**Background**

A university robotics laboratory studies gripping beside people and shows its work to visitors. It needs a pneumatic soft right hand with five fingers, whose forearm holds its own valves and controls, for a light robot arm that it already owns. The laboratory has an ordinary bench and hand tools.

**Goals**

- Carry 4 kg in hooked fingers or on the palm, and lift it at 0.5 g.
- Curl each finger by at least 160°, swing the thumb at least 80° across the palm and spread the index finger by at least 25°.
- Go from open to closed in under a second.
- Report bend and touch in every finger.
- Keep its grip when the stop is pressed, yet yield when a person pulls a finger open.
- Let visitors see the valve works.
- Last a million grips.

**Constraints**

- Arm flange: ISO 9409-1-31.5-4-M5. The hand can be set straight or bent 45° either way, and taken off, with hand tools.
- Services: dry, oil-free air at 6 bar; one supply and one exhaust tube of 4 mm; 24 V DC, 8 W, through a six-pole M8 cable that also carries data.
- Full supply pressure in any finger must burst nothing.
- The structure must stand an arm stop of 2 g with the load on the palm.
- At most 460 mm from arm face to fingertip, 110 mm across the forearm, 120 mm across the palm without the thumb, and 1.4 kg.
- Indoor use at room temperature.
- Ten a year. This is a premium product; function comes before cost.
- The maker is a small prototype firm with machining, printing, sheet work, rubber pressing, textile and electronics benches. Outside suppliers offer casting, forging, moulding, gears, springs, heat treatment and coatings.

## Design

### What 4 kg asks of a finger and of the mount

Four hooked fingers take 9.8 N each. A long finger's root chamber bends 31 mm of strap through 90°, so the load hangs 31/(π/2) + 8 = 27.7 mm from the strap's start. That asks 0.27 N m at rest and 0.41 N m in a lift of 0.5 g.

On the palm, the load lies 0.29 m from the tilt axis. With the hand's own weight the mount sees about 13 N m at rest, and 39 N m when a 2 g stop adds to gravity.

### Main choices

| Question | Taken | Alternative | Why it loses |
|---|---|---|---|
| Finger chamber | rubber bellows in a knitted sleeve, with a strap on the palm side | cast ribbed silicone | at the 1 bar or so that soft walls bear, 0.1 MPa × 161 mm² × 9.1 mm = 0.15 N m |
| Sideways swing | single-acting cylinder with return spring | double-acting cylinder | two more valve channels, for a return against a finger's weight of only about 0.02 N m |
| Valves | piezo | small solenoids | twelve held open at 1 W take 12 W; 8 W is allowed |
| Tilt lock | pins through holes | friction clamp | two faces at 4 kN: 0.15 × 4000 N × 2 × 7.4 mm = 9 N m |

### A finger that curls without joints

Each finger has two chambers in line. The strap holds the palm side to length, so air can only stretch the back. At 3.5 bar a chamber gives 0.35 MPa × 161 mm² × 9.1 mm = 0.51 N m. Rubber, sleeve and skin take an estimated 0.10 N m of that in full curl. This leaves 0.41 N m, no more than the lift asks, so the lift isn't shown. The same elasticity straightens the vented finger.

At 90° the back must reach 31 + 17.6 × π/2 = 58.6 mm, or 1.9 times its length. The folds hold that much, so the rubber unrolls rather than stretches. The little finger's 21.5 mm chamber needs 2.3 times and has about 2.0, so its rubber also stretches by some 15%.

The wall is only 0.8 mm and can't bear the pressure itself. A UHMWPE hoop yarn in the sleeve does. Straps hang on steel pins in the plugs' collars, so their pull bypasses the clamped cuffs. At 6 bar a strap carries 96 N and breaks at 400 N. Its 1.2 mm pin bends with 96 N × (4.3/4 − 4/8) mm / 0.17 mm³ = 325 MPa.

Crimped rings are the chambers' seals. Their 14.0 mm bore sits behind a 14.8 mm ridge, so they are locked by shape. A coiled tube through the root chamber feeds the tip chamber.

### Thumb and index swing

| | Thumb | Index |
|---|---|---|
| Bore × stroke | 16 × 10 mm | 10 × 8 mm |
| Swing | 90° | 30° |
| Lever at stroke's end | 5.0 mm | 14.9 mm |
| Piston at 90%, less spring | 108.6 − 18.2 N | 42.4 − 8.2 N |
| Left after the glove's pull | 0.36 N m | 0.49 N m |
| Least spring return | 0.06 N m | 0.08 N m |

A 34 g finger weighs about 0.02 N m on either axis, which both springs exceed. Piston friction and the tubes' stiffness also hold it back, and have to be measured before the return is sure. The thumb's own root chamber can throw an estimated 0.32 N m back on its swivel, which leaves 0.04 N m, and its weight takes half of that: a larger bore has to be worked out. The springs are long and well compressed; the thumb's force rises only from 12 to 18 N, which keeps the stress range small. Steel pivot pins run in polymer bushes, and the cylinders' ends are the stops.

### Twelve channels inside 110 mm

Ten chambers and two swivels make twelve channels, each with a filling and a venting valve in one 14 mm cartridge. Eight cartridges stand on a 29 mm radius and four on 12.5 mm. An air plate with ring ducts joins them to supply, exhaust, outlets and pressure sensors. Each nozzle seals sideways on an O-ring, so stack length doesn't matter. Flats on the cartridges' tails let the retainer on only if all are the right way round.

A long chamber needs about 28 cm³ of free air, or 3.4 l/min for half a second. Short 3 mm tubes add little to that.

### Who carries the load in the forearm

The clear valve housing could be the structure, but brittle resin and air seals would then see most of a stop's 39 N m. Instead, a nylon cage of two identical halves carries the hand and holds the terminal. Covers and clear panes close round it. Gussets tie the cage's base bosses to its wall.

At the arm, two cheeks hold a knuckle on a sleeve. Two lock pins at 8.4 mm radius take 39 N m / (2 × 8.4 mm) = 2.3 kN each, or 185 MPa in shear. Three holes in each cheek give 0° and 45° either way.

### Pieces at ten hands a year

| Pieces | Material | Process | What it asks of the shape |
|---|---|---|---|
| Bellows | EPDM | pressed round a loose core | cuffs that stretch off the core |
| Sleeves; straps | knit; UHMWPE webbing | knitted round; laser cut and sewn | thin ribbed cuffs; sewn eyes |
| Glove, 13 lengths | silicone | pressed | 4 mm bonded laps on the fingers |
| Finger plugs | aluminium 6061-T6 | turned, drilled, milled | round outlines with flats |
| Clamp rings | stainless 304 | cut from tube, crimped | bore that passes the ridge |
| Cage, covers, palm frame, back shell, carriers | PA12 | powder printed | bush and pin holes reamed |
| Housing, air plate, retainer, back panel | resin | resin printed | ducts that can be flushed |
| Panes | acrylic | laser cut, bent hot | one bend |
| Knuckle, cheeks, base plate, sensor block | aluminium 6061-T6 | milled | access from few sides |
| Pivot sleeve; lock pins | stainless 303; 42CrMo4 | turned, ground; pins hardened | plain cylinders |
| Yokes, nipples, spring plate | brass C360 | sawn, milled or turned | |
| Return springs | spring steel | coiled | closed ends |
| Circuit boards | FR4 | etched, reflowed | round in the forearm |

Cartridges, cylinders, fittings, sensors, bushes, O-rings, screws and labels are bought.

### Wires and tubes

Ten inertial and fifteen force sensors serve the fingers. Their loose wires meander beside the straps, where length doesn't change. The thumb's lead turns on its swivel axis. The hand and sensor cables run down the terminal's bore. Twelve 3 mm tubes run from the air plate through the wrist to fingers and swivels. The stop loop cuts the 200 V valve supply, and the valves shut.

### Building and servicing it

1. Build and leak-test the fingers, then set them in palm and carriers with set screws.
2. Build the terminal and test each channel.
3. Screw the terminal to one cage half, set the hand in it, and screw on the base with its complete mount. Plug the remaining tubes and cables from the open side, add the second half, and only then screw the hand to both. Panes and covers go on last, and each cover gets its label.
4. At the arm, take the knuckle out of the mount and bolt it on by itself. Set the hand over it, and fit sleeve, lock pins and clamp screws.

The glove is bonded, so replacing a finger means cutting and rebonding its skin.

### Check against the brief

| Target | Verdict |
|---|---|
| 4 kg, lifted at 0.5 g | hooked, met at rest with 0.27 of 0.41 N m; at 0.5 g the long fingers have no reserve, so wider bellows or more than 3.5 bar have to be worked out, then tested. On the palm, the lift asks 1.5 × 13 = 20 N m, which the metal cage has to bear |
| 2 g stop | missed: an estimated 45 MPa at the cage's window corner is close to PA12's strength, and a base insert sees an estimated 730 N. The cage halves must be milled from 6061-T6, which yields at about 275 MPa, six times the 45, and tapped for the base screws; a lighter shape with corners that a cutter can reach, their distance from the 200 V boards and their earthing through the arm have to be worked out, as has the stress in the nylon palm frame's wrist under 118 N × 0.11 m = 13 N m |
| Curl, thumb, index | met by the joints' ranges: 180° for 160°, 90° for 80°, 30° for 25°; the springs' return of thumb and index has to be measured |
| Under a second | to be tested with the valves' real flow |
| Bend and touch sensing | two inertial and three force sensors a finger; bend may drift while a curl axis stands vertical, to be tested |
| Grip held at stop | to be tested for leakage |
| Yields to a person | to be tested; near straight, 0.51 N m / 77 mm = 7 N at the tip |
| Visible valves | met: two windows |
| A million grips | to be tested, above all bellows and skins |
| Flange, tilt, removal | met for an arm end up to 50 mm across; at 45° a wider one can foul the air tubes, and then the base plate, so the laboratory's arm has to be measured |
| Air and data connections | met: two unions for 4 mm tube, one six-pole M8 socket |
| 8 W | to be tested: rails of 5.6 W make 7 W at 80% efficiency |
| 6 bar fault | straps hold by calculation, with 96 of 400 N; the pins' 325 MPa need steel with a certified higher yield point, which ISO 2338 doesn't set; whole finger to be tested |
| Length, forearm, palm | met: 416 of 460, 95 of 110 and 105 of 120 mm |
| 1.4 kg | missed with a metal cage: the pieces weigh 1.265 kg with the nylon one, without tubes and wires; in aluminium its 104 cm³ weigh about 0.177 kg more, which makes 1.44 kg. At least 0.04 kg has to come off |
| Indoors at room temperature | not shown: how far 8 W warm the closed forearm has to be worked out |
| Cost | not costed |

In a 2 g stop, hooked fingers open and may drop the load. A label on each forearm cover therefore sets a limit of 1 kg for hooking beside people: at 3 g that asks 0.27 N m × 3 / 4 = 0.20 N m of a finger, half of what it has, which is to be tested. With more, people have to stay clear of wherever the load can fall or be flung. Pinching is weak too: the thumb's 0.33 N m over 77 mm is about 4 N. Both weak grips come from fingers that a person must be able to open. The brief asks for 4 kg, so the laboratory has to be asked whether 1 kg beside people is enough; until it answers, this stays open.

### Open points

The model that follows doesn't have this yet:

- Metal cage that keeps the hand within 1.4 kg: holds up the release of the whole hand.
- Wider bellows or more than 3.5 bar: holds up the lift of 4 kg in hooked fingers at 0.5 g.
- Larger bore for the thumb's cylinder: holds up a sure swing of the thumb while it curls.
- Strap pins of steel with a certified yield point: holds up the proof that a finger bears 6 bar.

design.py (build123d, millimetres) builds the pieces and their assembly, and ends with product, the parts list, where each made piece names the folder of its shop programs. Its other words: bodies: what moves as one, the first standing still; joins: how the copies of a body hold; joints: a tree, each at 0 in the pose drawn; stops: copies that meet at the end of a range; loops: pins that close a linkage; springs: their two ends; cables: drawn only; order: each copy with the way it comes from, and how far; show: about six seconds of the product at work; stands: false if it is held, hung or bolted down; mounted: what a wall, door or bench holds; slings: cloth or cord fast to two bodies; carries: the load of its use; yearly: how many are made in a year; spec: the ratings, loads, sizes and flows of such a product; drives: what moves each axis; tools: tool points with their payload. Part 1 of 4:

FILE: design.py
"""Pneumatic soft five-finger hand with a valve terminal in its forearm.

Hand frame: X runs from the wrist seam to the fingers, Y to the thumb, Z out of the back of the hand.
Forearm frame: Z runs along the arm, X to the thumb. Finger frame: Z runs along the finger, X out of its back.
"""

import math
from collections import namedtuple
from functools import cache

from build123d import *


# ---------------------------------------------------------------- fingers
LONG_FINGER, SHORT_FINGER = 98, 79
CUFF, FLANGE, PAD = 5, 3, 10  # clamped end of a chamber, its plug's collar, fingertip beyond the last cuff
CHAMBER_CURL = 90  # of one chamber
# Each ring is crimped down behind a ridge that is then wider than its bore. It squeezes the cuff by 27%, or by 19% if the knit flattens by a quarter.
SPIGOT_R, RIDGE_R, RIDGE_FROM, RIDGE_TO, RIDGE_NOSE, FLANK = 6, 7.4, 3.75, 4.5, 1, 70
CUFF_BORE_R, CUFF_R, NECK, SADDLE_BORE_R = 5.7, 6.7, 3.15, 7.3  # as moulded; from its neck the cuff rises to a saddle on the ridge
FOLD_BORE_R, FOLD_CREST_R, FOLD_PITCH, FOLD_WALL = 5.8, 8.5, 2.85, 0.8  # the folds hold 1.9 times a chamber's length, and unroll as it curls
KNIT_T, KNIT_CUFF_T, SKIN_T = 0.5, 0.3, 1.1
STRAP_W, STRAP_T, STRAP_LAP, STRAP_EYE, STRAP_GAP = 4, 0.2, 6, 2.2, 0.04  # UHMWPE webbing that breaks at 400 N and carries 56
# Its eyes hang on cold-drawn pins in the plugs' collars, with 0.8 of wall round each. A pin bends with 190 MPa at 3.5 bar, and with 325 at 6 bar.
STRAP_PIN_D, STRAP_PIN_L, STRAP_PIN_AT, STRAP_PIN_HOLE, STRAP_WAY_W, STRAP_WAY_FLOOR = 1.2, 8, 7, 1.25, 4.3, 6.1
STRAP_R = FOLD_CREST_R + KNIT_T + STRAP_T / 2
SKIN_GRIP = 0.04  # the skin is stretched over the knit
SKIN_R = FOLD_CREST_R + KNIT_T + SKIN_T - SKIN_GRIP
ROOT_R, FLARE_L, THUMB_ROOT_R, THUMB_MID_R = 10.8, 14, 13.5, 11.2
WELT_AT, WELT_R, WELT_T, WELT_FROM, WELT_RAMP = 2.6, 7.1, 0.9, 0.5, 3  # the skin's room for strap and leads, along each chamber's palm side
BUMP_R, BUMP_TOP = 5, 11.2  # over each force sensor
LAP_L, LAP_T = 4, 0.9  # the glove's lengths overlap, and are bonded with silicone adhesive
RING_R, RING_T, RING_FROM, RING_L, RING_LAND = 8, 0.5, 0.6, 2.5, 1.3  # cut from tube that just passes the ridge; its land is then crimped in by its wall's thickness
COLLAR_R, COLLAR_FLAT, NAIL_AT, NAIL_ANGLE = 9, 7.5, 7.4, 45  # the flats carry the inertial sensors, and let the lead past the root
SHANK_D, SHANK_L, SHANK_FLAT, SOCKET_R = 10, 8, 4.3, 8.5
SHANK_PLAY, NOTCH_AT, NOTCH_W = 0.3, 3.8, 4  # the set screw stands in a notch, and so locks the finger against pull and turn
TUBE_SLOT, SOCKET_PLAY = (9.2, 4.2), 0.5  # only the two tubes pass a socket's floor, which the shank doesn't reach
BARB_L, BARB_R, BEAD_R, AIRWAY_D = 4, 1.1, 1.3, 1.2  # for 3 x 2 polyurethane tube
SIDE_PORT, NIPPLE_D, NIPPLE_L = 2.5, 2, 3  # two ports, one on each side of the axis
FEED_D, COIL_R, COIL_TURNS = 2, 3.6, 2  # the tip chamber's feed tube lies coiled in the root chamber
PAD_D, PAD_T, PAD_AT = 3.5, 0.8, 6.5  # force sensors sit on the straps, 1 mm and more above the knit, and so take the grip first
WIRE_D, LEAD_BUNDLE_D = 0.4, 1.4  # a finger's lead is eight loose wires of AWG 36
BOND_GAP, RESIN_BOND_GAP = 0.04, 0.1  # for retaining compound between metals, and for epoxy in resin
ISLAND_L, ISLAND_W, ISLAND_T, ISLAND_ROW, ISLAND_END = 7, 6.4, 0.8, 2.4, 2.7  # the rows of pads, and the pairs at the ends, from the middle
TIP_DOME = PAD - SKIN_T - FLANGE / 2
TIP_BALL = (COLLAR_R ** 2 + TIP_DOME ** 2) / (2 * TIP_DOME)

LONG, SHORT = ((n - 4 * CUFF - 2 * FLANGE - PAD) / 2 for n in (LONG_FINGER, SHORT_FINGER))

Finger = namedtuple("Finger", "root heading dip roll bend")
FINGERS = {
    "index": Finger((113.5, 39, 1), -13, 0, 0, LONG),
    "middle": Finger((114, 13.5, 3), -13, 0, 0, LONG),
    "ring": Finger((109.5, -10.5, 2), -13, 0, 0, LONG),
    "thumb": Finger((62.5, 47, -30), 31, 12, -75, LONG),
    "little": Finger((100.5, -33.5, 0), -14.5, 0, 0, SHORT),
}

# ---------------------------------------------------------------- hand: rows of x, y0, y1, z0, z1, fullness below and above
HAND_ROWS = [
    (-12, -39, 39, -32.5, 32.5, 2.1, 2.1),
    (0, -39, 39, -32.5, 32.5, 2.1, 2.1),
    (8, -38.5, 40, -31.5, 31, 2.2, 2.2),
    (28, -44, 50, -27, 26, 2.4, 2.4),
    (44, -47, 54.5, -24, 23.5, 2.5, 2.6),
    (60, -48.5, 55.5, -21, 21.5, 2.6, 2.8),
    (80, -49, 54, -18.5, 19, 2.7, 3),
    (96, -49, 53, -16, 16.5, 2.8, 3),
    (128, -49, 50, -12, 13, 2.8, 3),
]
KNUCKLES_FROM, WEB_HALF = 86, 6  # the section runs from here into four lobes, one a finger
GLOVE_T, SHELL_T, PARTING = 1.2, 2, -1  # the shells lie under the glove
GLOVE_FROM, GLOVE_ARC, BAND_FROM, TUCK = 0.5, 250, -10, 1.5  # the glove's edge is an arc, like the cover's mouth
RIM = [(79, 60), (86, 41), (91.5, 23), (92, -3), (88, -31), (82, -56)]  # front edge of the raised back
PANEL = [(16.5, -4), (49, 38), (76.5, 41.5), (84.5, 20), (82, -9), (74.5, -44), (40, -41.5), (16.5, -35)]
PANEL_CORNERS, PANEL_LAP = [10, 26, 9, 50, 120, 6, 90, 6], 2
CUFF_SPIGOT_R, CUFF_BORE, CUFF_FROM = 32, 28.5, -20
CUFF_SCREW_X, CUFF_SCREW_ANGLES, CUFF_PAD = -15.5, (45, 135, 225, 315), [(24, -4.5), (29.5, -8), (29.5, 8), (24, 4.5)]
SHELL_SCREWS = [(8, 17, 22), (8, -17, 22), (85, -21.5, 12.5)]  # x, y, z under the head
# The sockets stand in a solid beam, which a keel and a thick floor tie into the palm; a rib beside the thumb's slot and a rail in each side run on to the cuff
KNUCKLE_BEAM, BEAM_TOP = [(84, -24.5), (91, -27), (88, -38.5), (95, -39.5), (98, -28), (101.5, -19), (104, -16), (107.5, -3), (108.5, 6), (111, 19), (103, 22.5), (92.6, 22.5), (92.6, -8), (86, -16.5), (84, -16.5)], 7
KNUCKLE_FLOOR = [(78, -40), (94, -40), (95, -27), (104, -15), (107, 8), (108, 20), (99, 32), (90, 37), (78, 42)]
FLOOR, FLOOR_Y = [(60.5, -18), (70, -8.3), (86, -8.3), (92.6, -5.5), (110, -5.5), (110, -30), (60.5, -30)], (-40, 42)  # x, z
KEEL, KEEL_Y, KEEL_WINDOW = [(-8, -32), (-8, -25), (38, -8), (72, BEAM_TOP), (86, BEAM_TOP), (86, -32)], (-24.5, -16.5), (14, 4.4)  # the index module's tube turns in the window
SLOT_RIB, SLOT_RIB_Y = [(-8, -32), (-8, -27), (22, -11.5), (68, -11.5), (68, -32)], (-3, 0.8)
RAIL, RAIL_T = [(-9, -15), (30, -9), (70, -6), (70, -1.2), (1.8, -1.2), (1.8, 9), (-9, 9)], 5
THUMB_SLOT = [(19.5, 21), (42, 1), (60, 1), (60, 46.5), (42, 46.5), (26, 40), (19.5, 31)]
# the ball of the thumb, in rows along the thumb's axis: s, toward the palm's middle, outward, off the palm, into it
THENAR_ROWS = [(-62, -12, 9, -6, 12), (-52, -21, 14.5, -12.5, 19), (-40, -29, 17, -15.5, 23), (-27, -33, 17, -16, 24), (-16, -28, 15.5, -15.3, 22),
               (-7, -18.5, 14.4, -14.4, 16.5), (0, -THUMB_ROOT_R, THUMB_ROOT_R, -THUMB_ROOT_R, THUMB_ROOT_R), (4, -12.5, 13.2, -13.2, 13.2)]
APRON, APRON_TOP, APRON_T = [(14, 22), (34, -3), (62, -3), (79, 24), (76, 70), (14, 70)], -3, 0.9  # the web's skirt lies loose on the glove, and only its hem is bonded

MAIN_BOARD = [(16, -31), (16, -4), (28, 1), (43, 21), (71, 21), (71, 8), (66, 3), (66, -37), (40, -37)]
MAIN_BOARD_Z, BOARD_T = 8, 1.6
MAIN_POSTS = [(20, -8), (38, -32.5), (62, 0.5)]
FINGER_PLUGS = {"index": (58, 16.4, 180), "middle": (66.4, 14.5, 90), "ring": (61.4, -11, 90), "thumb": (47.4, 16.4, 180), "little": (61.4, -31, 90)}  # x, y, turn
HAND_PLUG = (19.6, -20)

# ---------------------------------------------------------------- swivels
PIN_D, BUSH_D, BUSH_L, BUSH_RIM_D, BUSH_RIM_T, LUG_R = 3, 4.5, 3, 7.5, 0.75, 4.5
END_PLAY, PIN_PILOT, PIN_HOLE, BUSH_GRIP, LEAD_IN = 0.25, 2.9, 2.95, 0.05, 0.4  # plain dowels are pressed into reamed holes, and run in bushes whose seats are reamed in line to H7
SUPPLY_BAR, FINGER_BAR = 6, 3.5
Drive = namedtuple("Drive", "bore stroke width thick holes seat spring_d wire coils free")
DRIVES = {"thumb": Drive(16, 10, 30, 17, 23, 23.5, 11.6, 0.9, 9, 44), "index": Drive(10, 8, 22, 12, 15, 18.8, 7.5, 0.6, 11, 33.5)}
THUMB_AXIS, THUMB_RANGE, INDEX_AXIS, INDEX_RANGE = (24, -9), (-5, 85), (97, 28), (0, 30)  # y, z of an axis along X; x, y of one along Z
THUMB_CRANK, INDEX_CRANK = (d.stroke / 2 / math.sin(math.radians(b - a) / 2) for d, (a, b) in zip(DRIVES.values(), (THUMB_RANGE, INDEX_RANGE)))  # the cylinders' ends are the stops
THUMB_HUB, THUMB_FORK, THUMB_PIN_L, THUMB_CRANK_L = (31, 47), (35, 41.6), 24, 16
THUMB_ARM, THUMB_ARM_T = [(7, 31), (12, 31), (12, 37), (18, 47), (25, 52), (25, 58.5), (14, 58.5), (7, 49)], 11  # from the axis, along it
CRADLE_T, CRADLE_FROM, CRADLE_TO = 4, -4, (13, 14)  # the thumb's lugs reach round both sides of its module, and take the piston's push to its seat; the rear one stops short of the tubes
THUMB_CUP, INDEX_CUP, INDEX_ARM_W = 6, 3, 8  # the sockets' floors
INDEX_HUB, INDEX_LEVER, INDEX_LINE_Z, INDEX_PIN_L, INDEX_CRANK_L = (-4.2, 4), (-1.2, 2.6), -4.5, 16, 12
LUG_BRIDGE, LUG_BRIDGE_T = [(93.6, 23.9), (103.5, 16.5), (108.5, 18), (108.5, 24), (100.5, 32), (96, 31.5)], 5  # carries the index swivel's upper lug on the middle finger's socket
ROD_D, PLUNGER_THREAD = 5, 4
MODULE_L, PLUNGER_L = ({name: d.stroke + more for name, d in DRIVES.items()} for more in (12, 3))
YOKE_X, YOKE_T, YOKE_Z, YOKE_SLOT, YOKE_FLOOR = (-3.5, 4.5), 6, (-9.5, 4.3), 3.05, 1.8
ROD_X, GUIDE_L, GUIDE_PLAY, SPRING_ROOM, SEAT_T = 0.5, 2, 0.7, 1, 1.5
GUIDE_D = {name: d.spring_d - 2 * d.wire - GUIDE_PLAY for name, d in DRIVES.items()}  # a spigot centres each end of a spring
YOKE_SPIGOT_D = GUIDE_D["index"]
SPRING_PLATE_T, SPRING_PLATE_BORE = 0.8, YOKE_SPIGOT_D + 0.1  # the thumb's spring is wider than the yoke, and stands on a plate
SPRING_FROM = {"thumb": YOKE_Z[1] + SPRING_PLATE_T, "index": YOKE_Z[1]}  # from the crank pin
MODULE_FACE = {name: YOKE_Z[0] - d.stroke / 2 - 1 for name, d in DRIVES.items()}  # along the rod, from mid-stroke, as is a spring's seat

# ---------------------------------------------------------------- forearm cover: rows as for the hand
COVER_SIZES = [(-177.8, 37, 37), (-173, 40.2, 40.2), (-165, 43, 43), (-150, 45.3, 45.3), (-125, 46.4, 46.4), (-60, 47.5, 47.5),
               (-40, 47.6, 47.3), (-25, 47, 45.3), (-10, 44.3, 40), (0, 41.5, 35.5)]
COVER_ROWS = [(x, -w, w, -h, h, 2, 2) for x, w, h in COVER_SIZES]
COVER_T, COVER_SEAM, MOUTH_SAG = 1.8, 0.05, 5.6
WINDOW_X, WINDOW_W, WINDOW_R, WINDOW_SAG, WINDOW_EDGE = (-124, -39), 63, 6, 3, 0.8
COVER_SCREWS, COVER_POCKET_D, COVER_BOSS_R, COVER_SEAT_Y = [(-27, 39), (-165, 36.2)], 5.2, 4, -12  # x, z; they lie across the arm
COVER_NECK_R, COVER_NECK_L, COVER_BOSS_PLAY = 2.8, 10.5, 0.2  # each boss is slim under its screw's seat, where it passes the base plate's inserts
PANE_R, PANE_T, PANE_X, PANE_ANGLE = 43, 1, (-130, -36), 110
PANE_RIB_AT, PANE_RIB_W, PANE_PLAY = 50, 3, 0.2  # ribs in the cover keep the pane in its recess; degrees, degrees, mm
LABEL_X, LABEL_W, LABEL_T = (-158, -134), 36, 0.2  # on each cover, between its window and the base: 1 kg at most for hooking beside people
CAGE_PROFILE = [(-172, 27.5), (-172, 38.3), (-165, 40.7), (-150, 43.1), (-132, 44), (-35, 44), (-25, 41.5), (-10, 35.8),
                (-10, 32.1), (-22, 32.1), (-25, 37), (-35, 41.3), (-132, 41.3), (-150, 40.4), (-164, 37), (-164, 27.5)]
CAGE_WINDOW_X, CAGE_WINDOW_W, CAGE_LIGHTS, CAGE_LIGHT_W = (-128, -38), 66, [(-68, -42), (-130, -108)], 18
CAGE_SCREWS_X, CAGE_R, CAGE_BORE_R = (-80, -96), 44, 41.3
CAGE_PINS_X, CAGE_PIN_D, CAGE_PIN_L = (-85.5, -90.5), 2, 8  # two dowels between the screws locate the terminal in each half

# ---------------------------------------------------------------- valve terminal
CARTRIDGE_D, CARTRIDGE_L, CARTRIDGE_PLAY, PORT_PITCH, PORT_D = 14, 55, 0.4, 4.5, 2  # the play is sideways and endwise
# each nozzle seals sideways in a reamed bore, whatever the stack's length, and only the air loads the ties: 24 N each
NOZZLE_D, NOZZLE_L, NOZZLE_WAY, NOZZLE_BORE_D, NOZZLE_RING, NOZZLE_RING_AT = 3.4, 3.2, 1.5, 3.5, (2.2, 0.8), 1.9
TAIL_D, TAIL_FLAT, TAIL_PLAY, TAIL_L = 7, 2.6, 0.5, 5  # the retainer goes over the flats only if every cartridge is the right way round
OUTER_R, INNER_R, LOOM_D = 29, 12.5, 8
CARTRIDGES = [(OUTER_R, 22.5 + 45 * k) for k in range(8)] + [(INNER_R, 90 * k) for k in range(4)]
LEAD_PITCH, LEAD_D, LEAD_HOLE, LEAD_IN_SOCKET, PIN_SOCKET_H = 2.54, 0.5, 0.8, 3.2, 4.2
TIE_R, RIB_R, TIES, LUG_L, NUT_GAP = 37.5, 3.4, 8, 4.5, 4.4  # ties are drawn up to 0.1 N m, and their lock nuts keep that
PEG_D, PEG_L, PEG_PLAY, PEG_SLOT_L, PEG_R, PEG_ANGLES = 3, 2.5, 0.2, 4.4, 27, (0, 90)  # air plate and retainer fit the housing one way only
PLATE_TOP, PLATE_T, PLATE_R = -47, 13, 37.3
RISER_RING, RISER_RING_SEAT = (3, 1.5), (6.2, 1.2)  # O-ring: bore, cord; its seat: diameter, depth
DUCT_D, DUCT_LEVEL, BRANCH_D, BRANCH_LEVEL, WORK_D = 2.4, 4.8, 1.6, 8.7, 2.4
EXHAUST_R, RISER_R, RISER_D, SUPPLY_ANGLE, EXHAUST_ANGLE = 20.75, 28, 3, 135, 225
# The sensors are pushed into the bores of a block, and only then soldered to their board, so that each stands where its bore is. Block and board stay together;
# they seal on the air plate by face rings, which may lie 0.3 off their ports.
SENSOR_R, SENSOR_INNER_R, SENSOR_PORT_D, BLOCK_T, BLOCK_BOSS_D, BLOCK_BOSS_H, BLOCK_WAY_D = 20, 12, 1.4, 4.2, 5.4, 0.8, 1.2
SENSOR_RING, SENSOR_RING_AT, SENSOR_BORE_D, SENSOR_BORE_L = (1.8, 0.8), 1.85, 3.05, 2.5  # each sensor seals sideways, so that 4 N at most lifts the board
FACE_RING, FACE_RING_SEAT, BLOCK_LOOM_D = (2, 1), (4, 0.75), 12  # air plate and board keep the cables off the block's metal
SENSORS = ([(SENSOR_R, a) if r == OUTER_R else (SENSOR_INNER_R, a + 45) for r, a in CARTRIDGES]
           + [(SENSOR_R, SUPPLY_ANGLE), (SENSOR_R, EXHAUST_ANGLE)])
SENSOR_BOARD_R, SENSOR_SCREW_R, FITTING_HOLE_D = 25, 20.5, 7
RETAINER_T, RETAINER_SCREW_R, POST_R, POST_L, STANDOFF_L = 4, 16, 30, 6, 12
ROUND_BOARD_R, ROUND_BOARD_SCREW_D, TUBE_NOTCH_D = 38, 2.7, 11
PLUGS, PLUG_H = {"hand": (-14, 6), "sensor": (-9.5, 9.5), "sensor lead": (-14, -6), "socket": (0, 20)}, 6.3  # on the sensor board and on the supply board's free face
STACK_HEADER, STACK_WAYS = (33.5, -45), 8  # radius, angle: it joins the two round boards
STACK_PIN, STACK_HOLE, STACK_SOCKET_H, STACK_IN_SOCKET = 0.91, 1, 8.5, 6  # across the corners of a 0.64 square post
PLATE_FOOT = PLATE_TOP - PLATE_T
HOUSING_TOP = PLATE_FOOT
CARTRIDGE_TOP = HOUSING_TOP - CARTRIDGE_PLAY
HOUSING_FOOT = CARTRIDGE_TOP - CARTRIDGE_L
DRIVER_TOP = HOUSING_FOOT - RETAINER_T - POST_L
SUPPLY_TOP = DRIVER_TOP - BOARD_T - STANDOFF_L
SMALL_FITTING, LARGE_FITTING = (3, 3, 6, 9, 3), (5, 3.5, 9, 7, 4)  # thread, its length, body, its length, tube

# ---------------------------------------------------------------- mount
BASE_FACE, BASE_T, BASE_R = -178, 6, 34.5
BASE_SCREWS, BASE_SCREW_R, BASE_BOSS_D = (78, 102, 258, 282), 29.9, 14  # bosses on the cage's flange leave 2 of wall all round each insert
BASE_SCREW_L, BASE_INSERT_L = 12, 8  # M3
GUSSET_Z, GUSSET_L, GUSSET_RAMP = 26, 8, 10  # gussets tie these bosses to the cage's wall, past the notch for the cover's boss
SOCKET_THREAD, SOCKET_AT = 8, (28.5, 180)  # M8 x 1
UNION_THREAD, UNION_L, UNION_NUT, UNION_RING, UNION_R, UNION_ANGLES, UNION_ROOM = 10, 26, (12, 3), (7.6, 2.5), 27, (138, 222), 15  # bulkhead unions, M10 x 1
MOUNT_Y, MOUNT_REACH, BARREL_R, BARREL_W, KNUCKLE_PLAY = 9, 14.5, 10, 31.9, 0.1
CHEEK_R, CHEEK_T, CHEEK_EDGE = 12.5, 14, 1.5
CHEEK_SCREW_IN, CHEEK_SCREW_PITCH, CHEEK_THREAD, CHEEK_DRILL = 4, 11, 7, 9  # M4
PIVOT_D, PIVOT_SHORT, PIVOT_THREAD, SLIP = 8, 0.5, 14, 0.02  # the sleeve ends short of both washers, and slides out through either cheek; M5
HEAD_POCKET_D, HEAD_POCKET_L, WASHER = 10.4, 6.2, (10, 5.3, 1)
# Two lock pins set the tilt; each passes one of three holes in its cheek, and is screwed down on its shoulder in the knuckle
LOCK_R, LOCK_ANGLES, LOCK_D, LOCK_IN, LOCK_THREAD, LOCK_THREAD_L, LOCK_SLOT = 8.4, (-45, 0, 45), 4, 6, 3, 6, (1, 1.2)
FLANGE_D, FLANGE_T, FLANGE_BACK, STEP_W, STEP_BACK = 44, 5, 13.5, 30, 4
# the tool's side of ISO 9409-1-31.5-4-M5: four holes with room for the screws' heads, a spigot 20 h8 and a dowel hole 5 H7
ARM_PCD, ARM_HEAD_D, ARM_PILOT_D, ARM_PILOT_L, ARM_DOWEL_D, ARM_DOWEL_L = 31.5, 9, 20, 2.5, 5, 4
# with the pins out, the forearm tilts until the flange's rim meets the base plate
TILT = math.degrees(math.atan2(FLANGE_BACK - FLANGE_T, FLANGE_D / 2) + math.asin(MOUNT_REACH / math.hypot(FLANGE_BACK - FLANGE_T, FLANGE_D / 2)))

CLEAR = {2.2: 2.4, 2.5: 2.9, 3: 3.4, 4: 4.5, 5: 5.5, 6: 6.6}  # clearance holes
PILOT_D = 1.7  # for thread-forming screws of 2.2 in nylon
SUNK_D, SUNK_L = 6.72, 1.86  # ISO 10642 M3
INSERT_L, SHORT_INSERT_L, SMALL_INSERT_L, PORT_INSERT_L = 5, 3, 4, 5  # threaded inserts: M3, M3, M2.5, M5


# ================================================================ frames and plain solids
def frame(origin, z_dir, x_dir=None):
    return (Plane(origin, z_dir=z_dir) if x_dir is None else Plane(origin, x_dir, z_dir)).location


def polar(r, angle, z=0.0):
    return Vector(r * math.cos(math.radians(angle)), r * math.sin(math.radians(angle)), z)


def lifted(p, z):
    return Vector(*tuple(p)[:2], z)


def rod(d, a, b):
    a, b = Vector(a), Vector(b)
    return Solid.make_cylinder(d / 2, (b - a).length, Plane(a, z_dir=b - a))


def post(d, at, z0, z1):
    x, y = tuple(at)[:2]
    return rod(d, (x, y, z0), (x, y, z1))


def block(xs, ys, zs):
    return Solid.make_box(*(b - a for a, b in (xs, ys, zs)), Plane((xs[0], ys[0], zs[0])))


def prism(face, z0, z1):
    return Solid.extrude(Pos(0, 0, z0) * face, (0, 0, z1 - z0))


def polygon(points):
    return Face(Wire.make_polygon([(*p, 0) for p in points]))


def slot(length, width):
    with BuildSketch() as outline:
        SlotOverall(length, width)
    return outline.face()


def spun(profile, arc=360):
    """The outline (r, z) turned about Z."""
    return Solid.revolve(Face(Wire.make_polygon([(r, 0, z) for r, z in profile])), arc, Axis.Z)


def joined(first, *others):
    return first.fuse(*others) if others else first


def sunk_hole(length):
    """For an ISO 10642 M3 screw whose head lies at the origin."""
    r = CLEAR[3] / 2
    return spun([(0, 12), (SUNK_D / 2, 12), (SUNK_D / 2, 0), (r, r - SUNK_D / 2), (r, -length), (0, -length)])


def insert_hole(d, length, gap=0):
    """For a threaded insert at the origin, with room under it for the screw's tip."""
    r = (d + 1 + gap) / 2
    return spun([(0, 1), (r, 1), (r, -length), (d / 2 + 0.2, -length), (d / 2 + 0.2, -length - 1.8), (0, -length - 1.8)])


ARM, OVER, DOWN = Plane.YZ.location, Rot(180, 0, 0), (0, 0, -1)
FINGER_AT = {name: Pos(*f.root) * Rot(0, 0, f.heading) * Rot(0, f.dip, 0) * Rot(f.roll, 0, 0) * frame((0, 0, 0), (1, 0, 0), (0, 0, 1))
             for name, f in FINGERS.items()}
HEIGHT = SKIN_R - (FINGER_AT["little"] * Pos(0, 0, SHORT_FINGER - SKIN_R)).position.Y
HAND = Pos(0, 0, HEIGHT) * Rot(90, 0, 0)
FOREARM = HAND * ARM


# ================================================================ sculpted bodies
def row_at(rows, x):
    """The sizes at x, on curves through the rows that never overshoot them."""
    k = max(i for i in range(len(rows) - 1) if i == 0 or rows[i][0] <= x)
    step = rows[k + 1][0] - rows[k][0]
    t = (x - rows[k][0]) / step

    def slope(i, c):
        rates = [(rows[j + 1][c] - rows[j][c]) / (rows[j + 1][0] - rows[j][0]) for j in (i - 1, i) if 0 <= j < len(rows) - 1]
        return 2 * rates[0] * rates[-1] / (rates[0] + rates[-1]) if rates[0] * rates[-1] > 0 else 0

    return [(1 + 2 * t) * (1 - t) ** 2 * rows[k][c] + t * (1 - t) ** 2 * step * slope(k, c)
            + t * t * (3 - 2 * t) * rows[k + 1][c] + t * t * (t - 1) * step * slope(k + 1, c) for c in range(1, 7)]


def oval_point(rows, x, wall, angle):
    y0, y1, z0, z1, below, above = row_at(rows, x)
    c, s = math.cos(angle), math.sin(angle)
    n, high = (above, z1) if s > 0 else (below, -z0)
    reach = (abs(c) ** n + abs(s) ** n) ** (-1 / n)
    return Vector(x, (y0 + y1) / 2 + ((y1 - y0) / 2 - wall) * c * reach, (high - wall) * s * reach)


def lobed_point(x, wall, angle):
    """The outline round the four finger roots and the webs between them."""
    lobes = []
    for name in ("little", "ring", "middle", "index"):
        f = FINGERS[name]
        r = ROOT_R + GLOVE_T + 0.16 - wall + 0.13 * max(f.root[0] - x, 0)
        lobes.append((f.root[1] + (x - f.root[0]) * math.tan(math.radians(f.heading)), f.root[2], r, r / math.cos(math.radians(f.heading))))
    y0, y1 = lobes[0][0] - lobes[0][3], lobes[-1][0] + lobes[-1][3]
    y = (y0 + y1) / 2 + (y1 - y0) / 2 * math.cos(angle)
    web = (WEB_HALF + GLOVE_T - wall + 0.3 * max(112 - x, 0)) * max(min(1, (y - y0) / 22, (y1 - y) / 22), 0)
    high = (web ** 8 + sum((r * r * max(1 - ((y - cy) / w) ** 2, 0)) ** 4 for cy, _, r, w in lobes)) ** (1 / 8)
    pull = [math.exp(-((y - cy) / 11) ** 2) for cy, *_ in lobes]
    return Vector(x, y, sum(p * lobe[1] for p, lobe in zip(pull, lobes)) / sum(pull) + math.copysign(high, math.sin(angle)))


def knuckle_point(x, wall, angle):
    oval = oval_point(HAND_ROWS, x, wall, angle)
    root = 107 - 7 * max(-math.cos(angle), 0) ** 2 + 5 * max(math.cos(angle), 0)
    t = min(max((x - KNUCKLES_FROM) / (root - KNUCKLES_FROM), 0), 1)
    return oval + (lobed_point(x, wall, angle) - oval) * (t * t * (3 - 2 * t)) if t else oval


def lofted(point, xs, count):
    """A smooth solid through sections at xs, each a closed spline through count points."""
    angles = [2 * math.pi * k / count - math.pi / 2 for k in range(count)]
    return Solid.make_loft([Wire([Edge.make_spline([point(x, a) for a in angles], periodic=True, parameters=list(range(count + 1)))]) for x in xs])


@cache
def hand(wall):
    """The hand from cuff to rim, so far under its surface."""
    return lofted(lambda x, a: oval_point(HAND_ROWS, x, wall, a), range(-12, 103, 6), 24)


@cache
def knuckles(wall):
    return lofted(lambda x, a: knuckle_point(x, wall, a), range(76, 121, 4), 64)


@cache
def forearm(wall):
    steps = (-178.5, -176, -173, -169, -164, -157, -148, -136, -120, -100, -80, -62, -48, -37, -28, -20, -13, -6, 0.5)
    return lofted(lambda x, a: oval_point(COVER_ROWS, x, wall * (1 + 0.2 * (x < -170)), a), steps, 16)


def behind_rim(back):
    """All that lies on the wrist's side of the rim, less back."""
    edge = Edge.make_spline([(x - back, y, 0) for x, y in RIM])
    a, b = edge.position_at(0), edge.position_at(1)
    return prism(Face(Wire([edge, *Wire.make_polygon([b, (-30, b.Y, 0), (-30, a.Y, 0), a], close=False).edges()])), -60, 60)


def rounded(points, radii):
    face = polygon(points)
    for p, r in zip(points, radii):
        face = face.fillet_2d(r, [min(face.vertices(), key=lambda v: (Vector(v) - Vector(*p)).length)])
    return face


def panel_prism(grow):
    outline = rounded(PANEL, PANEL_CORNERS).outer_wire()
    return prism(Face(outline.offset_2d(grow) if grow else outline), 1, 50)


# ================================================================ fingers
def pitch(bend):
    """From the start of one chamber to that of the next."""
    return 2 * (CUFF + FLANGE) + bend


def flank(r, foot_r, foot):
    """The point (r, s) on a flank that rises from its foot."""
    return r, foot + (r - foot_r) / math.tan(math.radians(FLANK))


def both_ends(half, bend):
    """An outline (r, s) at a chamber's start, and its mirror image at the end."""
    return half + [(r, 2 * CUFF + bend - s) for r, s in half[::-1]]


def folded(bend, side, prints=0):
    """The solid within the bellows' outer face (side 1) or its inner face (-1), which runs out at both ends by prints."""
    count = round(bend / FOLD_PITCH)
    quarter, shift = bend / count / 4, side * FOLD_WALL / 2
    root, crest = FOLD_BORE_R + FOLD_WALL / 2 + quarter, FOLD_CREST_R - FOLD_WALL / 2 - quarter  # centres of the arcs
    cuff, saddle, foot = (CUFF_R, FOLD_CREST_R, (CUFF_R, NECK)) if side > 0 else (CUFF_BORE_R, SADDLE_BORE_R, (SPIGOT_R, RIDGE_FROM))
    first = CUFF + quarter + shift
    with BuildPart() as solid:
        with BuildSketch(Plane.XZ):
            with BuildLine():
                Polyline(*both_ends([(root, first), (saddle, first), flank(saddle, *foot), flank(cuff, *foot), (cuff, -prints), (0, -prints)], bend))
                for k in range(1, 2 * count):
                    s, centre, r = (CUFF + 2 * k * quarter, root, shift - quarter) if k % 2 else (CUFF + 2 * k * quarter, crest, quarter + shift)
                    ThreePointArc((centre, s - abs(r)), (centre + r, s), (centre, s + abs(r)))
                    if k > 1:
                        Line((root, s - abs(r)), (crest, s - abs(r)))
            make_face()
        revolve(axis=Axis.Z)
    return solid.part


def bellows_form(bend, prints=1):
    """Outside of the bellows, and its core."""
    return folded(bend, 1), folded(bend, -1, prints)


def moulded(form):
    outside, core = form
    with BuildPart() as piece:
        add(outside)
        add(core, mode=Mode.SUBTRACT)
    return piece.part


def make_long_bellows():
    return moulded(bellows_form(LONG))


def make_short_bellows():
    return moulded(bellows_form(SHORT))


KNIT_NECK = (CUFF_R + KNIT_CUFF_T, NECK - KNIT_CUFF_T * math.tan(math.radians(FLANK / 2)))
KNIT_SHOULDER = flank(FOLD_CREST_R + KNIT_T, *KNIT_NECK)


def necked(bend):
    """The sleeve's inner face (r, s)."""
    return both_ends([(CUFF_R, RING_FROM), (CUFF_R, NECK), flank(FOLD_CREST_R, CUFF_R, NECK)], bend)


def sleeve(bend):
    """Knitted in the round, without a seam. The belly has elastane lengthwise and a UHMWPE hoop yarn in every course, which bears 100 N a mm where 6 bar asks 5.
    Shoulders and cuffs lie on the plugs, and are a thinner elastic rib without hoop yarn, which opens to the belly's width."""
    with BuildPart() as knit:
        with BuildSketch(Plane.XZ):
            Polygon(*both_ends([(KNIT_NECK[0], RING_FROM), KNIT_NECK, KNIT_SHOULDER], bend), *necked(bend)[::-1], align=None)
        revolve(axis=Axis.Z)
    return knit.part


def make_long_knit():
    return sleeve(LONG)


def make_short_knit():
    return sleeve(SHORT)


def strap_line(bend):
    """The strap's middle, X along the finger and Y from its axis. It lies on the sleeve and over the saddles, clear of the rings, and each end is sewn back to an eye."""
    half, eye = (STRAP_T + STRAP_GAP) / 2, (STRAP_PIN_D + STRAP_T) / 2
    pin, knee = Vector(-FLANGE / 2, STRAP_PIN_AT), Vector(KNIT_SHOULDER[1], STRAP_R + half)
    rise = math.degrees(math.atan2(knee.Y - pin.Y, knee.X - pin.X))
    wrap = math.degrees(math.atan2(half, STRAP_EYE) + math.acos(eye / math.hypot(half, STRAP_EYE)))
    under, over = ([pin + polar(eye, rise + side * wrap), pin + polar(STRAP_EYE, rise) + polar(side * half, rise + 90),
                    knee + Vector(-math.tan(math.radians(rise / 2)), 1) * side * half] for side in (-1, 1))
    with BuildLine() as line:
        ThreePointArc(under[0], pin - polar(eye, rise), over[0])
        FilletPolyline(*over, over[-1] + (STRAP_LAP, 0), radius=2 * STRAP_T)
        mirror(about=Plane.YZ.offset(CUFF + bend / 2))
        FilletPolyline(*under, *(Vector(2 * CUFF + bend - p.X, p.Y) for p in under[::-1]), radius=2 * STRAP_T)
    return line.wire()


def strap(bend):
    with BuildPart() as webbing:
        with BuildSketch(Plane.XZ):
            trace(strap_line(bend).edges(), STRAP_T)
        extrude(amount=STRAP_W / 2, both=True)
    return webbing.part


def make_long_strap():
    return strap(LONG)


def make_short_strap():
    return strap(SHORT)


def hose(profile):
    """A round solid through the radii (r, s)."""
    return spun([(0, profile[0][1]), *profile, (0, profile[-1][1])])


def domed(profile):
    """The same, ending in a half ball."""
    r, s = profile[-1]
    arc = Edge.make_three_point_arc((r, 0, s), (r * math.sqrt(0.5), 0, s + r * math.sqrt(0.5)), (0, 0, s + r))
    lines = Wire.make_polygon([(x, 0, z) for x, z in ((0, s + r), (0, profile[0][1]), *profile)], close=False).edges()
    return Solid.revolve(Face(Wire([arc, *lines])), 360, Axis.Z)


# The glove is cast in lengths, so that its cores draw, and they are lapped and bonded into one
SKIN_BORE_R, SEAM = SKIN_R - SKIN_T, -FLANGE - LAP_L / 2  # the seam over the divider, from the start of the tip chamber


def pad_seats(bend):
    """Where (r, s) the force sensors sit: on the far lap of each chamber's strap, and in the middle of the tip chamber's."""
    top = STRAP_R + STRAP_T / 2
    lap = (top + STRAP_T + STRAP_GAP, 2 * CUFF + bend - PAD_AT)
    return [lap], [(top, CUFF + bend / 2), lap]


def welted(outside, core, bend, seats):
    """A skin with its welt over strap and leads, and a pocket under a bump for each force sensor."""
    welt, room = (Pos(-WELT_AT, 0, 0) * hose(both_ends([(r - WELT_RAMP / 2, WELT_FROM), (r, WELT_FROM + WELT_RAMP)], bend)) for r in (WELT_R + WELT_T, WELT_R))
    return (joined(outside, joined(welt, *(Pos(BUMP_R - BUMP_TOP, 0, s) * Solid.make_sphere(BUMP_R) for _, s in seats))),
            joined(core, room, *(rod(PAD_D, (0, 0, s), (-r - PAD_T, 0, s)) for r, s in seats)))


def root_skin_form(bend, root_r=ROOT_R, mid_r=SKIN_R, prints=1):
    """Its root goes over a collar of the glove, and its end into the tip skin."""
    seam, step, seat = pitch(bend) + SEAM, (mid_r + SKIN_BORE_R) / 2, root_r - LAP_T
    flare = [(mid_r, FLARE_L)] if mid_r == SKIN_R else []
    taper = seat - SKIN_BORE_R
    return welted(hose([(root_r, 0), *flare, (mid_r, seam), (step, seam), (step, seam + LAP_L)]),
                  hose([(seat, -prints), (seat, LAP_L), (SKIN_BORE_R, LAP_L + 3 * taper), (SKIN_BORE_R, seam + LAP_L + prints)]), bend, pad_seats(bend)[0])


def tip_skin_form(bend, mid_r=SKIN_R, prints=1):
    centre, step = 2 * CUFF + bend + PAD - SKIN_R, (mid_r + SKIN_BORE_R) / 2
    taper = [(SKIN_R, centre - CUFF)] if mid_r != SKIN_R else []
    return welted(domed([(mid_r, SEAM), *taper, (SKIN_R, centre)]),
                  domed([(step, SEAM - prints), (step, SEAM + LAP_L), (SKIN_BORE_R, SEAM + LAP_L), (SKIN_BORE_R, centre)]), bend, pad_seats(bend)[1])


def make_long_root_skin():
    return moulded(root_skin_form(LONG))


def make_long_tip_skin():
    return moulded(tip_skin_form(LONG))


def make_thumb_root_skin():
    return moulded(root_skin_form(LONG, THUMB_ROOT_R, THUMB_MID_R))


def make_thumb_tip_skin():
    return moulded(tip_skin_form(LONG, THUMB_MID_R))


def make_little_root_skin():
    return moulded(root_skin_form(SHORT))


def make_little_tip_skin():
    return moulded(tip_skin_form(SHORT))


def barb(z, way):
    """A hose barb that stands on z, from its foot to its tip, (r, z)."""
    return [(BARB_R, z), (BARB_R, z + way * 1.6), (BEAD_R, z + way * 2.4), (BEAD_R, z + way * 2.8), (BARB_R - 0.1, z + way * BARB_L)]


def spigot(z, way):
    return [(r, z + way * s) for r, s in ((SPIGOT_R, 0), (SPIGOT_R, RIDGE_FROM), flank(RIDGE_R, SPIGOT_R, RIDGE_FROM), (RIDGE_R, RIDGE_TO), (RIDGE_R - RIDGE_NOSE, CUFF))]


# outlines of the turned pieces, from the lower end to the upper
SHANK_END, SHANK_R = -FLANGE - SHANK_L, (SHANK_D - SHANK_PLAY) / 2
ROOT_PLUG = [(SHANK_R - 0.4, SHANK_END), (SHANK_R, SHANK_END + 0.4), (SHANK_R, -FLANGE), (COLLAR_R, -FLANGE), (COLLAR_R, 0), *spigot(0, 1)]
DIVIDER = [*spigot(-2 * FLANGE, -1)[::-1], (COLLAR_R, -2 * FLANGE), (COLLAR_R, 0), *spigot(0, 1)]
TIP_PLUG, TIP_END = [*spigot(0, -1)[::-1], (COLLAR_R, 0), (COLLAR_R, FLANGE / 2)], FLANGE / 2 + TIP_DOME
NIPPLE = [*barb(-0.6, -1)[::-1], (1.5, -0.6), (1.5, 0), ((NIPPLE_D - BOND_GAP) / 2, 0), ((NIPPLE_D - BOND_GAP) / 2, NIPPLE_L - 0.4), (NIPPLE_D / 2 - 0.1, NIPPLE_L)]
PORTS = [(0, -SIDE_PORT), (0, SIDE_PORT)]  # of the tip chamber and the root chamber
STRAP_PINS = {"root": [-FLANGE / 2], "divider": [-3 * FLANGE / 2, -FLANGE / 2], "tip": [FLANGE / 2]}
NAIL = Pos(0, 0, TIP_END - TIP_BALL) * Rot(0, NAIL_ANGLE, 0) * Pos(0, 0, NAIL_AT)


def turned(outline, bore=0):
    """The half section of a turned piece."""
    with BuildSketch(Plane.XZ) as section:
        Polygon((bore / 2, outline[0][1]), *outline, (bore / 2, outline[-1][1]), align=None)
    return section.sketch


def strap_pin_at(s):
    return frame((-STRAP_PIN_AT, 0, s), (0, 1, 0))


def strap_seat(plug):
    """The way across the collar for the straps' eyes, and the holes of their pins."""
    return [block((-COLLAR_R, -STRAP_WAY_FLOOR), (-STRAP_WAY_W / 2, STRAP_WAY_W / 2), (STRAP_PINS[plug][0] - FLANGE, TIP_END if plug == "tip" else FLANGE / 2)),
            *(strap_pin_at(s) * post(STRAP_PIN_HOLE, (0, 0), -COLLAR_R, COLLAR_R) for s in STRAP_PINS[plug])]


def make_root_plug():
    """Each port takes a nipple; the feed tube is bonded into the other end of the tip chamber's."""
    with BuildPart() as plug:
        revolve(turned(ROOT_PLUG), Axis.Z)
        split(bisect_by=Plane.YZ.offset(COLLAR_FLAT), keep=Keep.BOTTOM)
        add([post(NIPPLE_D, p, SHANK_END, CUFF) for p in PORTS] + strap_seat("root"), mode=Mode.SUBTRACT)
        add(block((SHANK_FLAT, SHANK_D), (-SHANK_D, SHANK_D), (SHANK_END + NOTCH_AT - NOTCH_W / 2, SHANK_END + NOTCH_AT + NOTCH_W / 2)), mode=Mode.SUBTRACT)
    return plug.part


def make_divider():
    with BuildPart() as divider:
        revolve(turned(DIVIDER, FEED_D), Axis.Z)
        split(bisect_by=Plane.YZ.offset(COLLAR_FLAT), keep=Keep.BOTTOM)
        add(strap_seat("divider"), mode=Mode.SUBTRACT)
    return divider.part

def make_tip_plug():
    with BuildPart() as plug:
        with BuildSketch(Plane.XZ):
            with BuildLine():
                Polyline((0, TIP_END), (0, -CUFF), *TIP_PLUG)
                RadiusArc((0, TIP_END), TIP_PLUG[-1], TIP_BALL)
            make_face()
        revolve(axis=Axis.Z)
        split(bisect_by=Plane(NAIL), keep=Keep.BOTTOM)
        add(strap_seat("tip"), mode=Mode.SUBTRACT)
    return plug.part


def make_nipple():
    with BuildPart() as nipple:
        revolve(turned(NIPPLE, AIRWAY_D), Axis.Z)
    return nipple.part


def tube(outside, inside, length):
    with BuildPart() as piece:
        with BuildSketch():
            Circle(outside / 2)
            Circle(inside / 2, mode=Mode.SUBTRACT)
        extrude(amount=length)
    return piece.part


def make_clamp_ring():
    """Stepless ring, drawn as crimped; its uncrimped mouth bears on the sleeve's shoulder."""
    land, mouth = CUFF_R + KNIT_CUFF_T, RING_R - RING_T
    bore = [(land, 0), (land, RING_LAND), (mouth, RING_LAND + mouth - land), (mouth, RING_L)]
    with BuildPart() as ring:
        with BuildSketch(Plane.XZ):
            Polygon(*((r + RING_T, z - RING_T / 3 * (0 < z < RING_L)) for r, z in bore), *bore[::-1], align=None)
        revolve(axis=Axis.Z)
    return ring.part


def make_force_sensor():
    with BuildPart() as sensor:
        revolve(turned([(PAD_D / 2, 0), (PAD_D / 2, PAD_T - 0.3), (PAD_D / 2 - 0.3, PAD_T)]), Axis.Z)
    return sensor.part


def make_finger_board():
    """A stiff island of the finger's circuit, to which the leads' wires are soldered and potted"""
    with BuildPart() as board:
        with BuildSketch():
            RectangleRounded(ISLAND_L, ISLAND_W, 1)
        extrude(amount=ISLAND_T)
    return board.part


# ================================================================ swivels
THUMB_PIVOT = frame((0, *THUMB_AXIS), (1, 0, 0), (0, 0, 1))
INDEX_PIVOT = frame((*INDEX_AXIS, 0), (0, 0, 1), (-1, 0, 0))
THUMB_LEAD, INDEX_LEAD = sum(THUMB_RANGE) / 2, -sum(INDEX_RANGE) / 2  # of each crank from mid-stroke
THUMB_CRANK_AT, INDEX_CRANK_AT = polar(THUMB_CRANK, THUMB_LEAD), polar(INDEX_CRANK, INDEX_LEAD)
INDEX_CRANK_FROM = INDEX_LINE_Z - YOKE_T / 2
# a drive line has Z along the rod and its origin on the crank pin at mid-stroke
THUMB_LINE = frame((sum(THUMB_FORK) / 2, THUMB_AXIS[0], THUMB_AXIS[1] + THUMB_CRANK), (0, 1, 0), (0, 0, 1))
INDEX_LINE = frame((INDEX_AXIS[0] - INDEX_CRANK, INDEX_AXIS[1], INDEX_LINE_Z), (0, 1, 0), (-1, 0, 0))
LINES, TRAVEL = {"thumb": THUMB_LINE, "index": INDEX_LINE}, {"thumb": -THUMB_CRANK_AT.Y, "index": -INDEX_CRANK_AT.Y}
MODULE_AT = {name: frame((line * Pos(ROD_X, 0, MODULE_FACE[name])).position, (0, 1, 0), (1, 0, 0)) for name, line in LINES.items()}
MODULE_SCREWS = [MODULE_AT[name] * Pos(side * d.holes / 2, d.thick / 2 + 3, -MODULE_L[name] / 2) * Rot(-90, 0, 0) for name, d in DRIVES.items() for side in (-1, 1)]
BUSHES = [pivot * Pos(0, 0, z + way * (END_PLAY + BUSH_RIM_T)) * Rot(90 + 90 * way, 0, 0)
          for pivot, hub in ((THUMB_PIVOT, THUMB_HUB), (INDEX_PIVOT, INDEX_HUB)) for z, way in zip(hub, (-1, 1))]
SET_SCREW = Pos(SHANK_FLAT + 4, 0, SHANK_END + NOTCH_AT) * Rot(0, 90, 0)


def socket(floor=0):
    """The boss that takes a root plug; its floor tapers off behind it."""
    return hose([(SOCKET_R - floor / 3, SHANK_END - floor)] * bool(floor) + [(SOCKET_R, SHANK_END), (SOCKET_R, -FLANGE)])


def lead_in(d):
    """The chamfer of a hole whose mouth lies at the origin."""
    return Pos(0, 0, -LEAD_IN) * Solid.make_cone(d / 2, d / 2 + LEAD_IN, LEAD_IN)


def skin_seat(r, reach):
    """The rim of the thumb's carrier, on which the glove's collar sits; the lead passes through its notch."""
    rim = spun([(SOCKET_R - 1, -FLANGE - 2.4), (r, -FLANGE - 1.4), (r, reach), (r - 1.4, reach), (r - 1.4, -FLANGE), (SOCKET_R - 1, -FLANGE)])
    return rim - block((0, r + 1), (-2, 2), (-FLANGE - 3, reach + 1))


def socket_holes(behind):
    """behind: how far the way for the two tubes is cleared."""
    return [post(SHANK_D, (0, 0), SHANK_END - SOCKET_PLAY, 1), Rot(0, 0, 90) * prism(slot(*TUBE_SLOT), SHANK_END - behind, SHANK_END),
            SET_SCREW * post(3.4, (0, 0), -4.6, 0), SET_SCREW * post(4, (0, 0), -SHORT_INSERT_L, 1.2), Pos(0, 0, -FLANGE) * lead_in(SHANK_D)]


def spring_way(name):
    """The room that a return spring takes over the whole stroke."""
    d = DRIVES[name]
    return LINES[name] * post(d.spring_d + SPRING_ROOM, (ROD_X, 0), YOKE_Z[1] - d.stroke / 2 - SPRING_ROOM, d.seat)


def make_thumb_carrier():
    """The arm is solid from hub to socket, and the tubes leave along its outer edge. The fork's inner edges are eased for the spring."""
    at = FINGER_AT["thumb"]
    down = (THUMB_PIVOT.inverse() * at).position
    down = Vector(down.X, down.Y).normalized()
    with BuildPart() as carrier:
        for z0, z1 in zip((THUMB_HUB[0], THUMB_FORK[1]), (THUMB_FORK[0], THUMB_HUB[1])):
            with BuildSketch(THUMB_PIVOT * Pos(0, 0, z0)):
                SlotArc(Edge.make_line(THUMB_CRANK_AT, (0, 0)), 7.4)
                SlotArc(Edge.make_line((0, 0), down * THUMB_ARM[0][0]), THUMB_ARM_T)
            extrude(amount=z1 - z0)
        with BuildSketch(THUMB_PIVOT * Plane((0, 0, 0), down, down.cross(Vector(0, 0, 1))).location):
            Polygon(*THUMB_ARM, align=None)
        extrude(amount=THUMB_ARM_T / 2, both=True)
        add(at * post(2 * THUMB_ROOT_R, (0, 0), -FLANGE, 2 * CUFF), mode=Mode.SUBTRACT)
        add(spring_way("thumb").rotate(Axis(THUMB_PIVOT), THUMB_RANGE[0]), mode=Mode.SUBTRACT)
        add([at * socket(THUMB_CUP), at * skin_seat(THUMB_ROOT_R - 2 * LAP_T, 3)])
        add([at * hole for hole in socket_holes(30)], mode=Mode.SUBTRACT)
        add([THUMB_PIVOT * post(PIN_PILOT, p, THUMB_HUB[0] - 1, THUMB_HUB[1] + 1) for p in ((0, 0), THUMB_CRANK_AT)], mode=Mode.SUBTRACT)
        add([THUMB_PIVOT * at * lead_in(PIN_PILOT) for at in (Pos(0, 0, THUMB_HUB[0]) * OVER, Pos(lifted(THUMB_CRANK_AT, THUMB_HUB[1])))], mode=Mode.SUBTRACT)
    return carrier.part


def make_index_carrier():
    at = FINGER_AT["index"]
    seat = (INDEX_PIVOT.inverse() * at * Pos(0, 5, SHANK_END + 2.5)).position
    with BuildPart() as carrier:
        with BuildSketch(INDEX_PIVOT * Pos(0, 0, INDEX_LEVER[0])):
            SlotArc(Edge.make_line((0, 0), INDEX_CRANK_AT), 7)
        extrude(amount=INDEX_LEVER[1] - INDEX_LEVER[0])
        with BuildSketch(INDEX_PIVOT * Pos(0, 0, INDEX_HUB[0])):
            SlotArc(Edge.make_line((0, 0), (seat.X, seat.Y)), INDEX_ARM_W)
        extrude(amount=INDEX_HUB[1] - INDEX_HUB[0])
        add([INDEX_PIVOT * post(2 * LUG_R, (0, 0), *INDEX_HUB), INDEX_PIVOT * post(7, INDEX_CRANK_AT, INDEX_LEVER[0], INDEX_CRANK_FROM + INDEX_CRANK_L), at * socket(INDEX_CUP)])
        add([at * hole for hole in socket_holes(INDEX_CUP + 3)], mode=Mode.SUBTRACT)
        add([INDEX_PIVOT * post(PIN_PILOT, p, INDEX_HUB[0] - 1, INDEX_HUB[1] + 1) for p in ((0, 0), INDEX_CRANK_AT)], mode=Mode.SUBTRACT)
        add([INDEX_PIVOT * Pos(p) * lead_in(PIN_PILOT) for p in ((0, 0, INDEX_HUB[1]), lifted(INDEX_CRANK_AT, INDEX_CRANK_FROM + INDEX_CRANK_L))], mode=Mode.SUBTRACT)
    return carrier.part


def make_yoke():
    """Screws onto the module's rod; the crank pin runs in its slot, and the return spring sits on its spigot."""
    with BuildPart() as yoke:
        add(block(YOKE_X, (-YOKE_T / 2, YOKE_T / 2), YOKE_Z))
        add(post(YOKE_SPIGOT_D, (ROD_X, 0), YOKE_Z[1], YOKE_Z[1] + GUIDE_L))
        with BuildSketch(Plane.XZ):
            with Locations((YOKE_FLOOR - 5, 0)):
                SlotOverall(10, YOKE_SLOT)
        extrude(amount=YOKE_T, both=True, mode=Mode.SUBTRACT)
        add(post(3, (ROD_X, 0), YOKE_Z[0], YOKE_Z[0] + PLUNGER_THREAD + 1), mode=Mode.SUBTRACT)
        add(post(2.5, (ROD_X, 0), YOKE_Z[0], YOKE_Z[0] + PLUNGER_THREAD + 2.2), mode=Mode.SUBTRACT)
    return yoke.part


SPRING_PLATE = [(DRIVES["thumb"].spring_d / 2, 0), (DRIVES["thumb"].spring_d / 2, SPRING_PLATE_T), (GUIDE_D["thumb"] / 2, SPRING_PLATE_T),
                (GUIDE_D["thumb"] / 2, SPRING_PLATE_T + GUIDE_L - LEAD_IN), (GUIDE_D["thumb"] / 2 - LEAD_IN, SPRING_PLATE_T + GUIDE_L)]


def make_spring_plate():
    """Carries and centres the thumb's spring; it is bonded on the yoke's spigot with retaining compound."""
    with BuildPart() as plate:
        revolve(turned(SPRING_PLATE, SPRING_PLATE_BORE), Axis.Z)
        add(OVER * lead_in(SPRING_PLATE_BORE), mode=Mode.SUBTRACT)
    return plate.part


def spring_length(name):
    return DRIVES[name].seat - SPRING_FROM[name] - TRAVEL[name]


def spring_force(name, travel):
    """Newtons at so much travel from mid-stroke."""
    d = DRIVES[name]
    return 80000 * d.wire ** 4 / (8 * (d.spring_d - d.wire) ** 3 * d.coils) * (d.free - d.seat + SPRING_FROM[name] + travel)


def return_spring(name):
    d = DRIVES[name]
    return tube(d.spring_d, d.spring_d - 2 * d.wire, spring_length(name))


def make_thumb_spring():
    return return_spring("thumb")


def make_index_spring():
    return return_spring("index")


def cylinder_case(name):
    drive, length = DRIVES[name], MODULE_L[name]
    with BuildPart() as case:
        with BuildSketch():
            RectangleRounded(drive.width, drive.thick, 1.5)
        extrude(amount=-length)
        add(post(ROD_D + 0.06, (0, 0), 0.8 - PLUNGER_L[name], 0), mode=Mode.SUBTRACT)
        add(post(3, (0, 0), -length, 4 - length), mode=Mode.SUBTRACT)
        add([rod(3, (x, -drive.thick, -length / 2), (x, drive.thick, -length / 2)) for x in (-drive.holes / 2, drive.holes / 2)], mode=Mode.SUBTRACT)
    return case.part


def make_thumb_module():
    return cylinder_case("thumb")


def make_index_module():
    return cylinder_case("index")


def cylinder_rod(name):
    with BuildPart() as plunger:
        revolve(turned([(ROD_D / 2, -PLUNGER_L[name]), (ROD_D / 2, 0), (1.5, 0), (1.5, PLUNGER_THREAD)]), Axis.Z)
    return plunger.part


def make_thumb_plunger():
    return cylinder_rod("thumb")


def make_index_plunger():
    return cylinder_rod("index")


def make_bush():
    r = (BUSH_D + BUSH_GRIP) / 2
    with BuildPart() as bush:
        revolve(turned([(r - 0.2, -BUSH_L), (r, 0.4 - BUSH_L), (r, 0), (BUSH_RIM_D / 2, 0), (BUSH_RIM_D / 2, BUSH_RIM_T)], PIN_D + 0.04), Axis.Z)
    return bush.part


# ================================================================ hand housing and glove
CUFF_SCREWS = [Rot(0, 0, a) * frame((CUFF_SPIGOT_R, 0, CUFF_SCREW_X), (1, 0, 0)) for a in CUFF_SCREW_ANGLES]
CUFF_HEAD = 5.2  # from the spigot out to the screw's head
BACK_FROM = 4  # the back shell's seam lies under the glove


def thumb_slot():
    return prism(rounded(THUMB_SLOT, [4] * len(THUMB_SLOT)), -45, -12.6)


def slab(profile, ys):
    """The side view (x, z), from one y to the other."""
    return Plane.XZ.location * prism(polygon(profile), -ys[1], -ys[0])


def backbone():
    return joined(slab(FLOOR, FLOOR_Y), slab(KEEL, KEEL_Y))
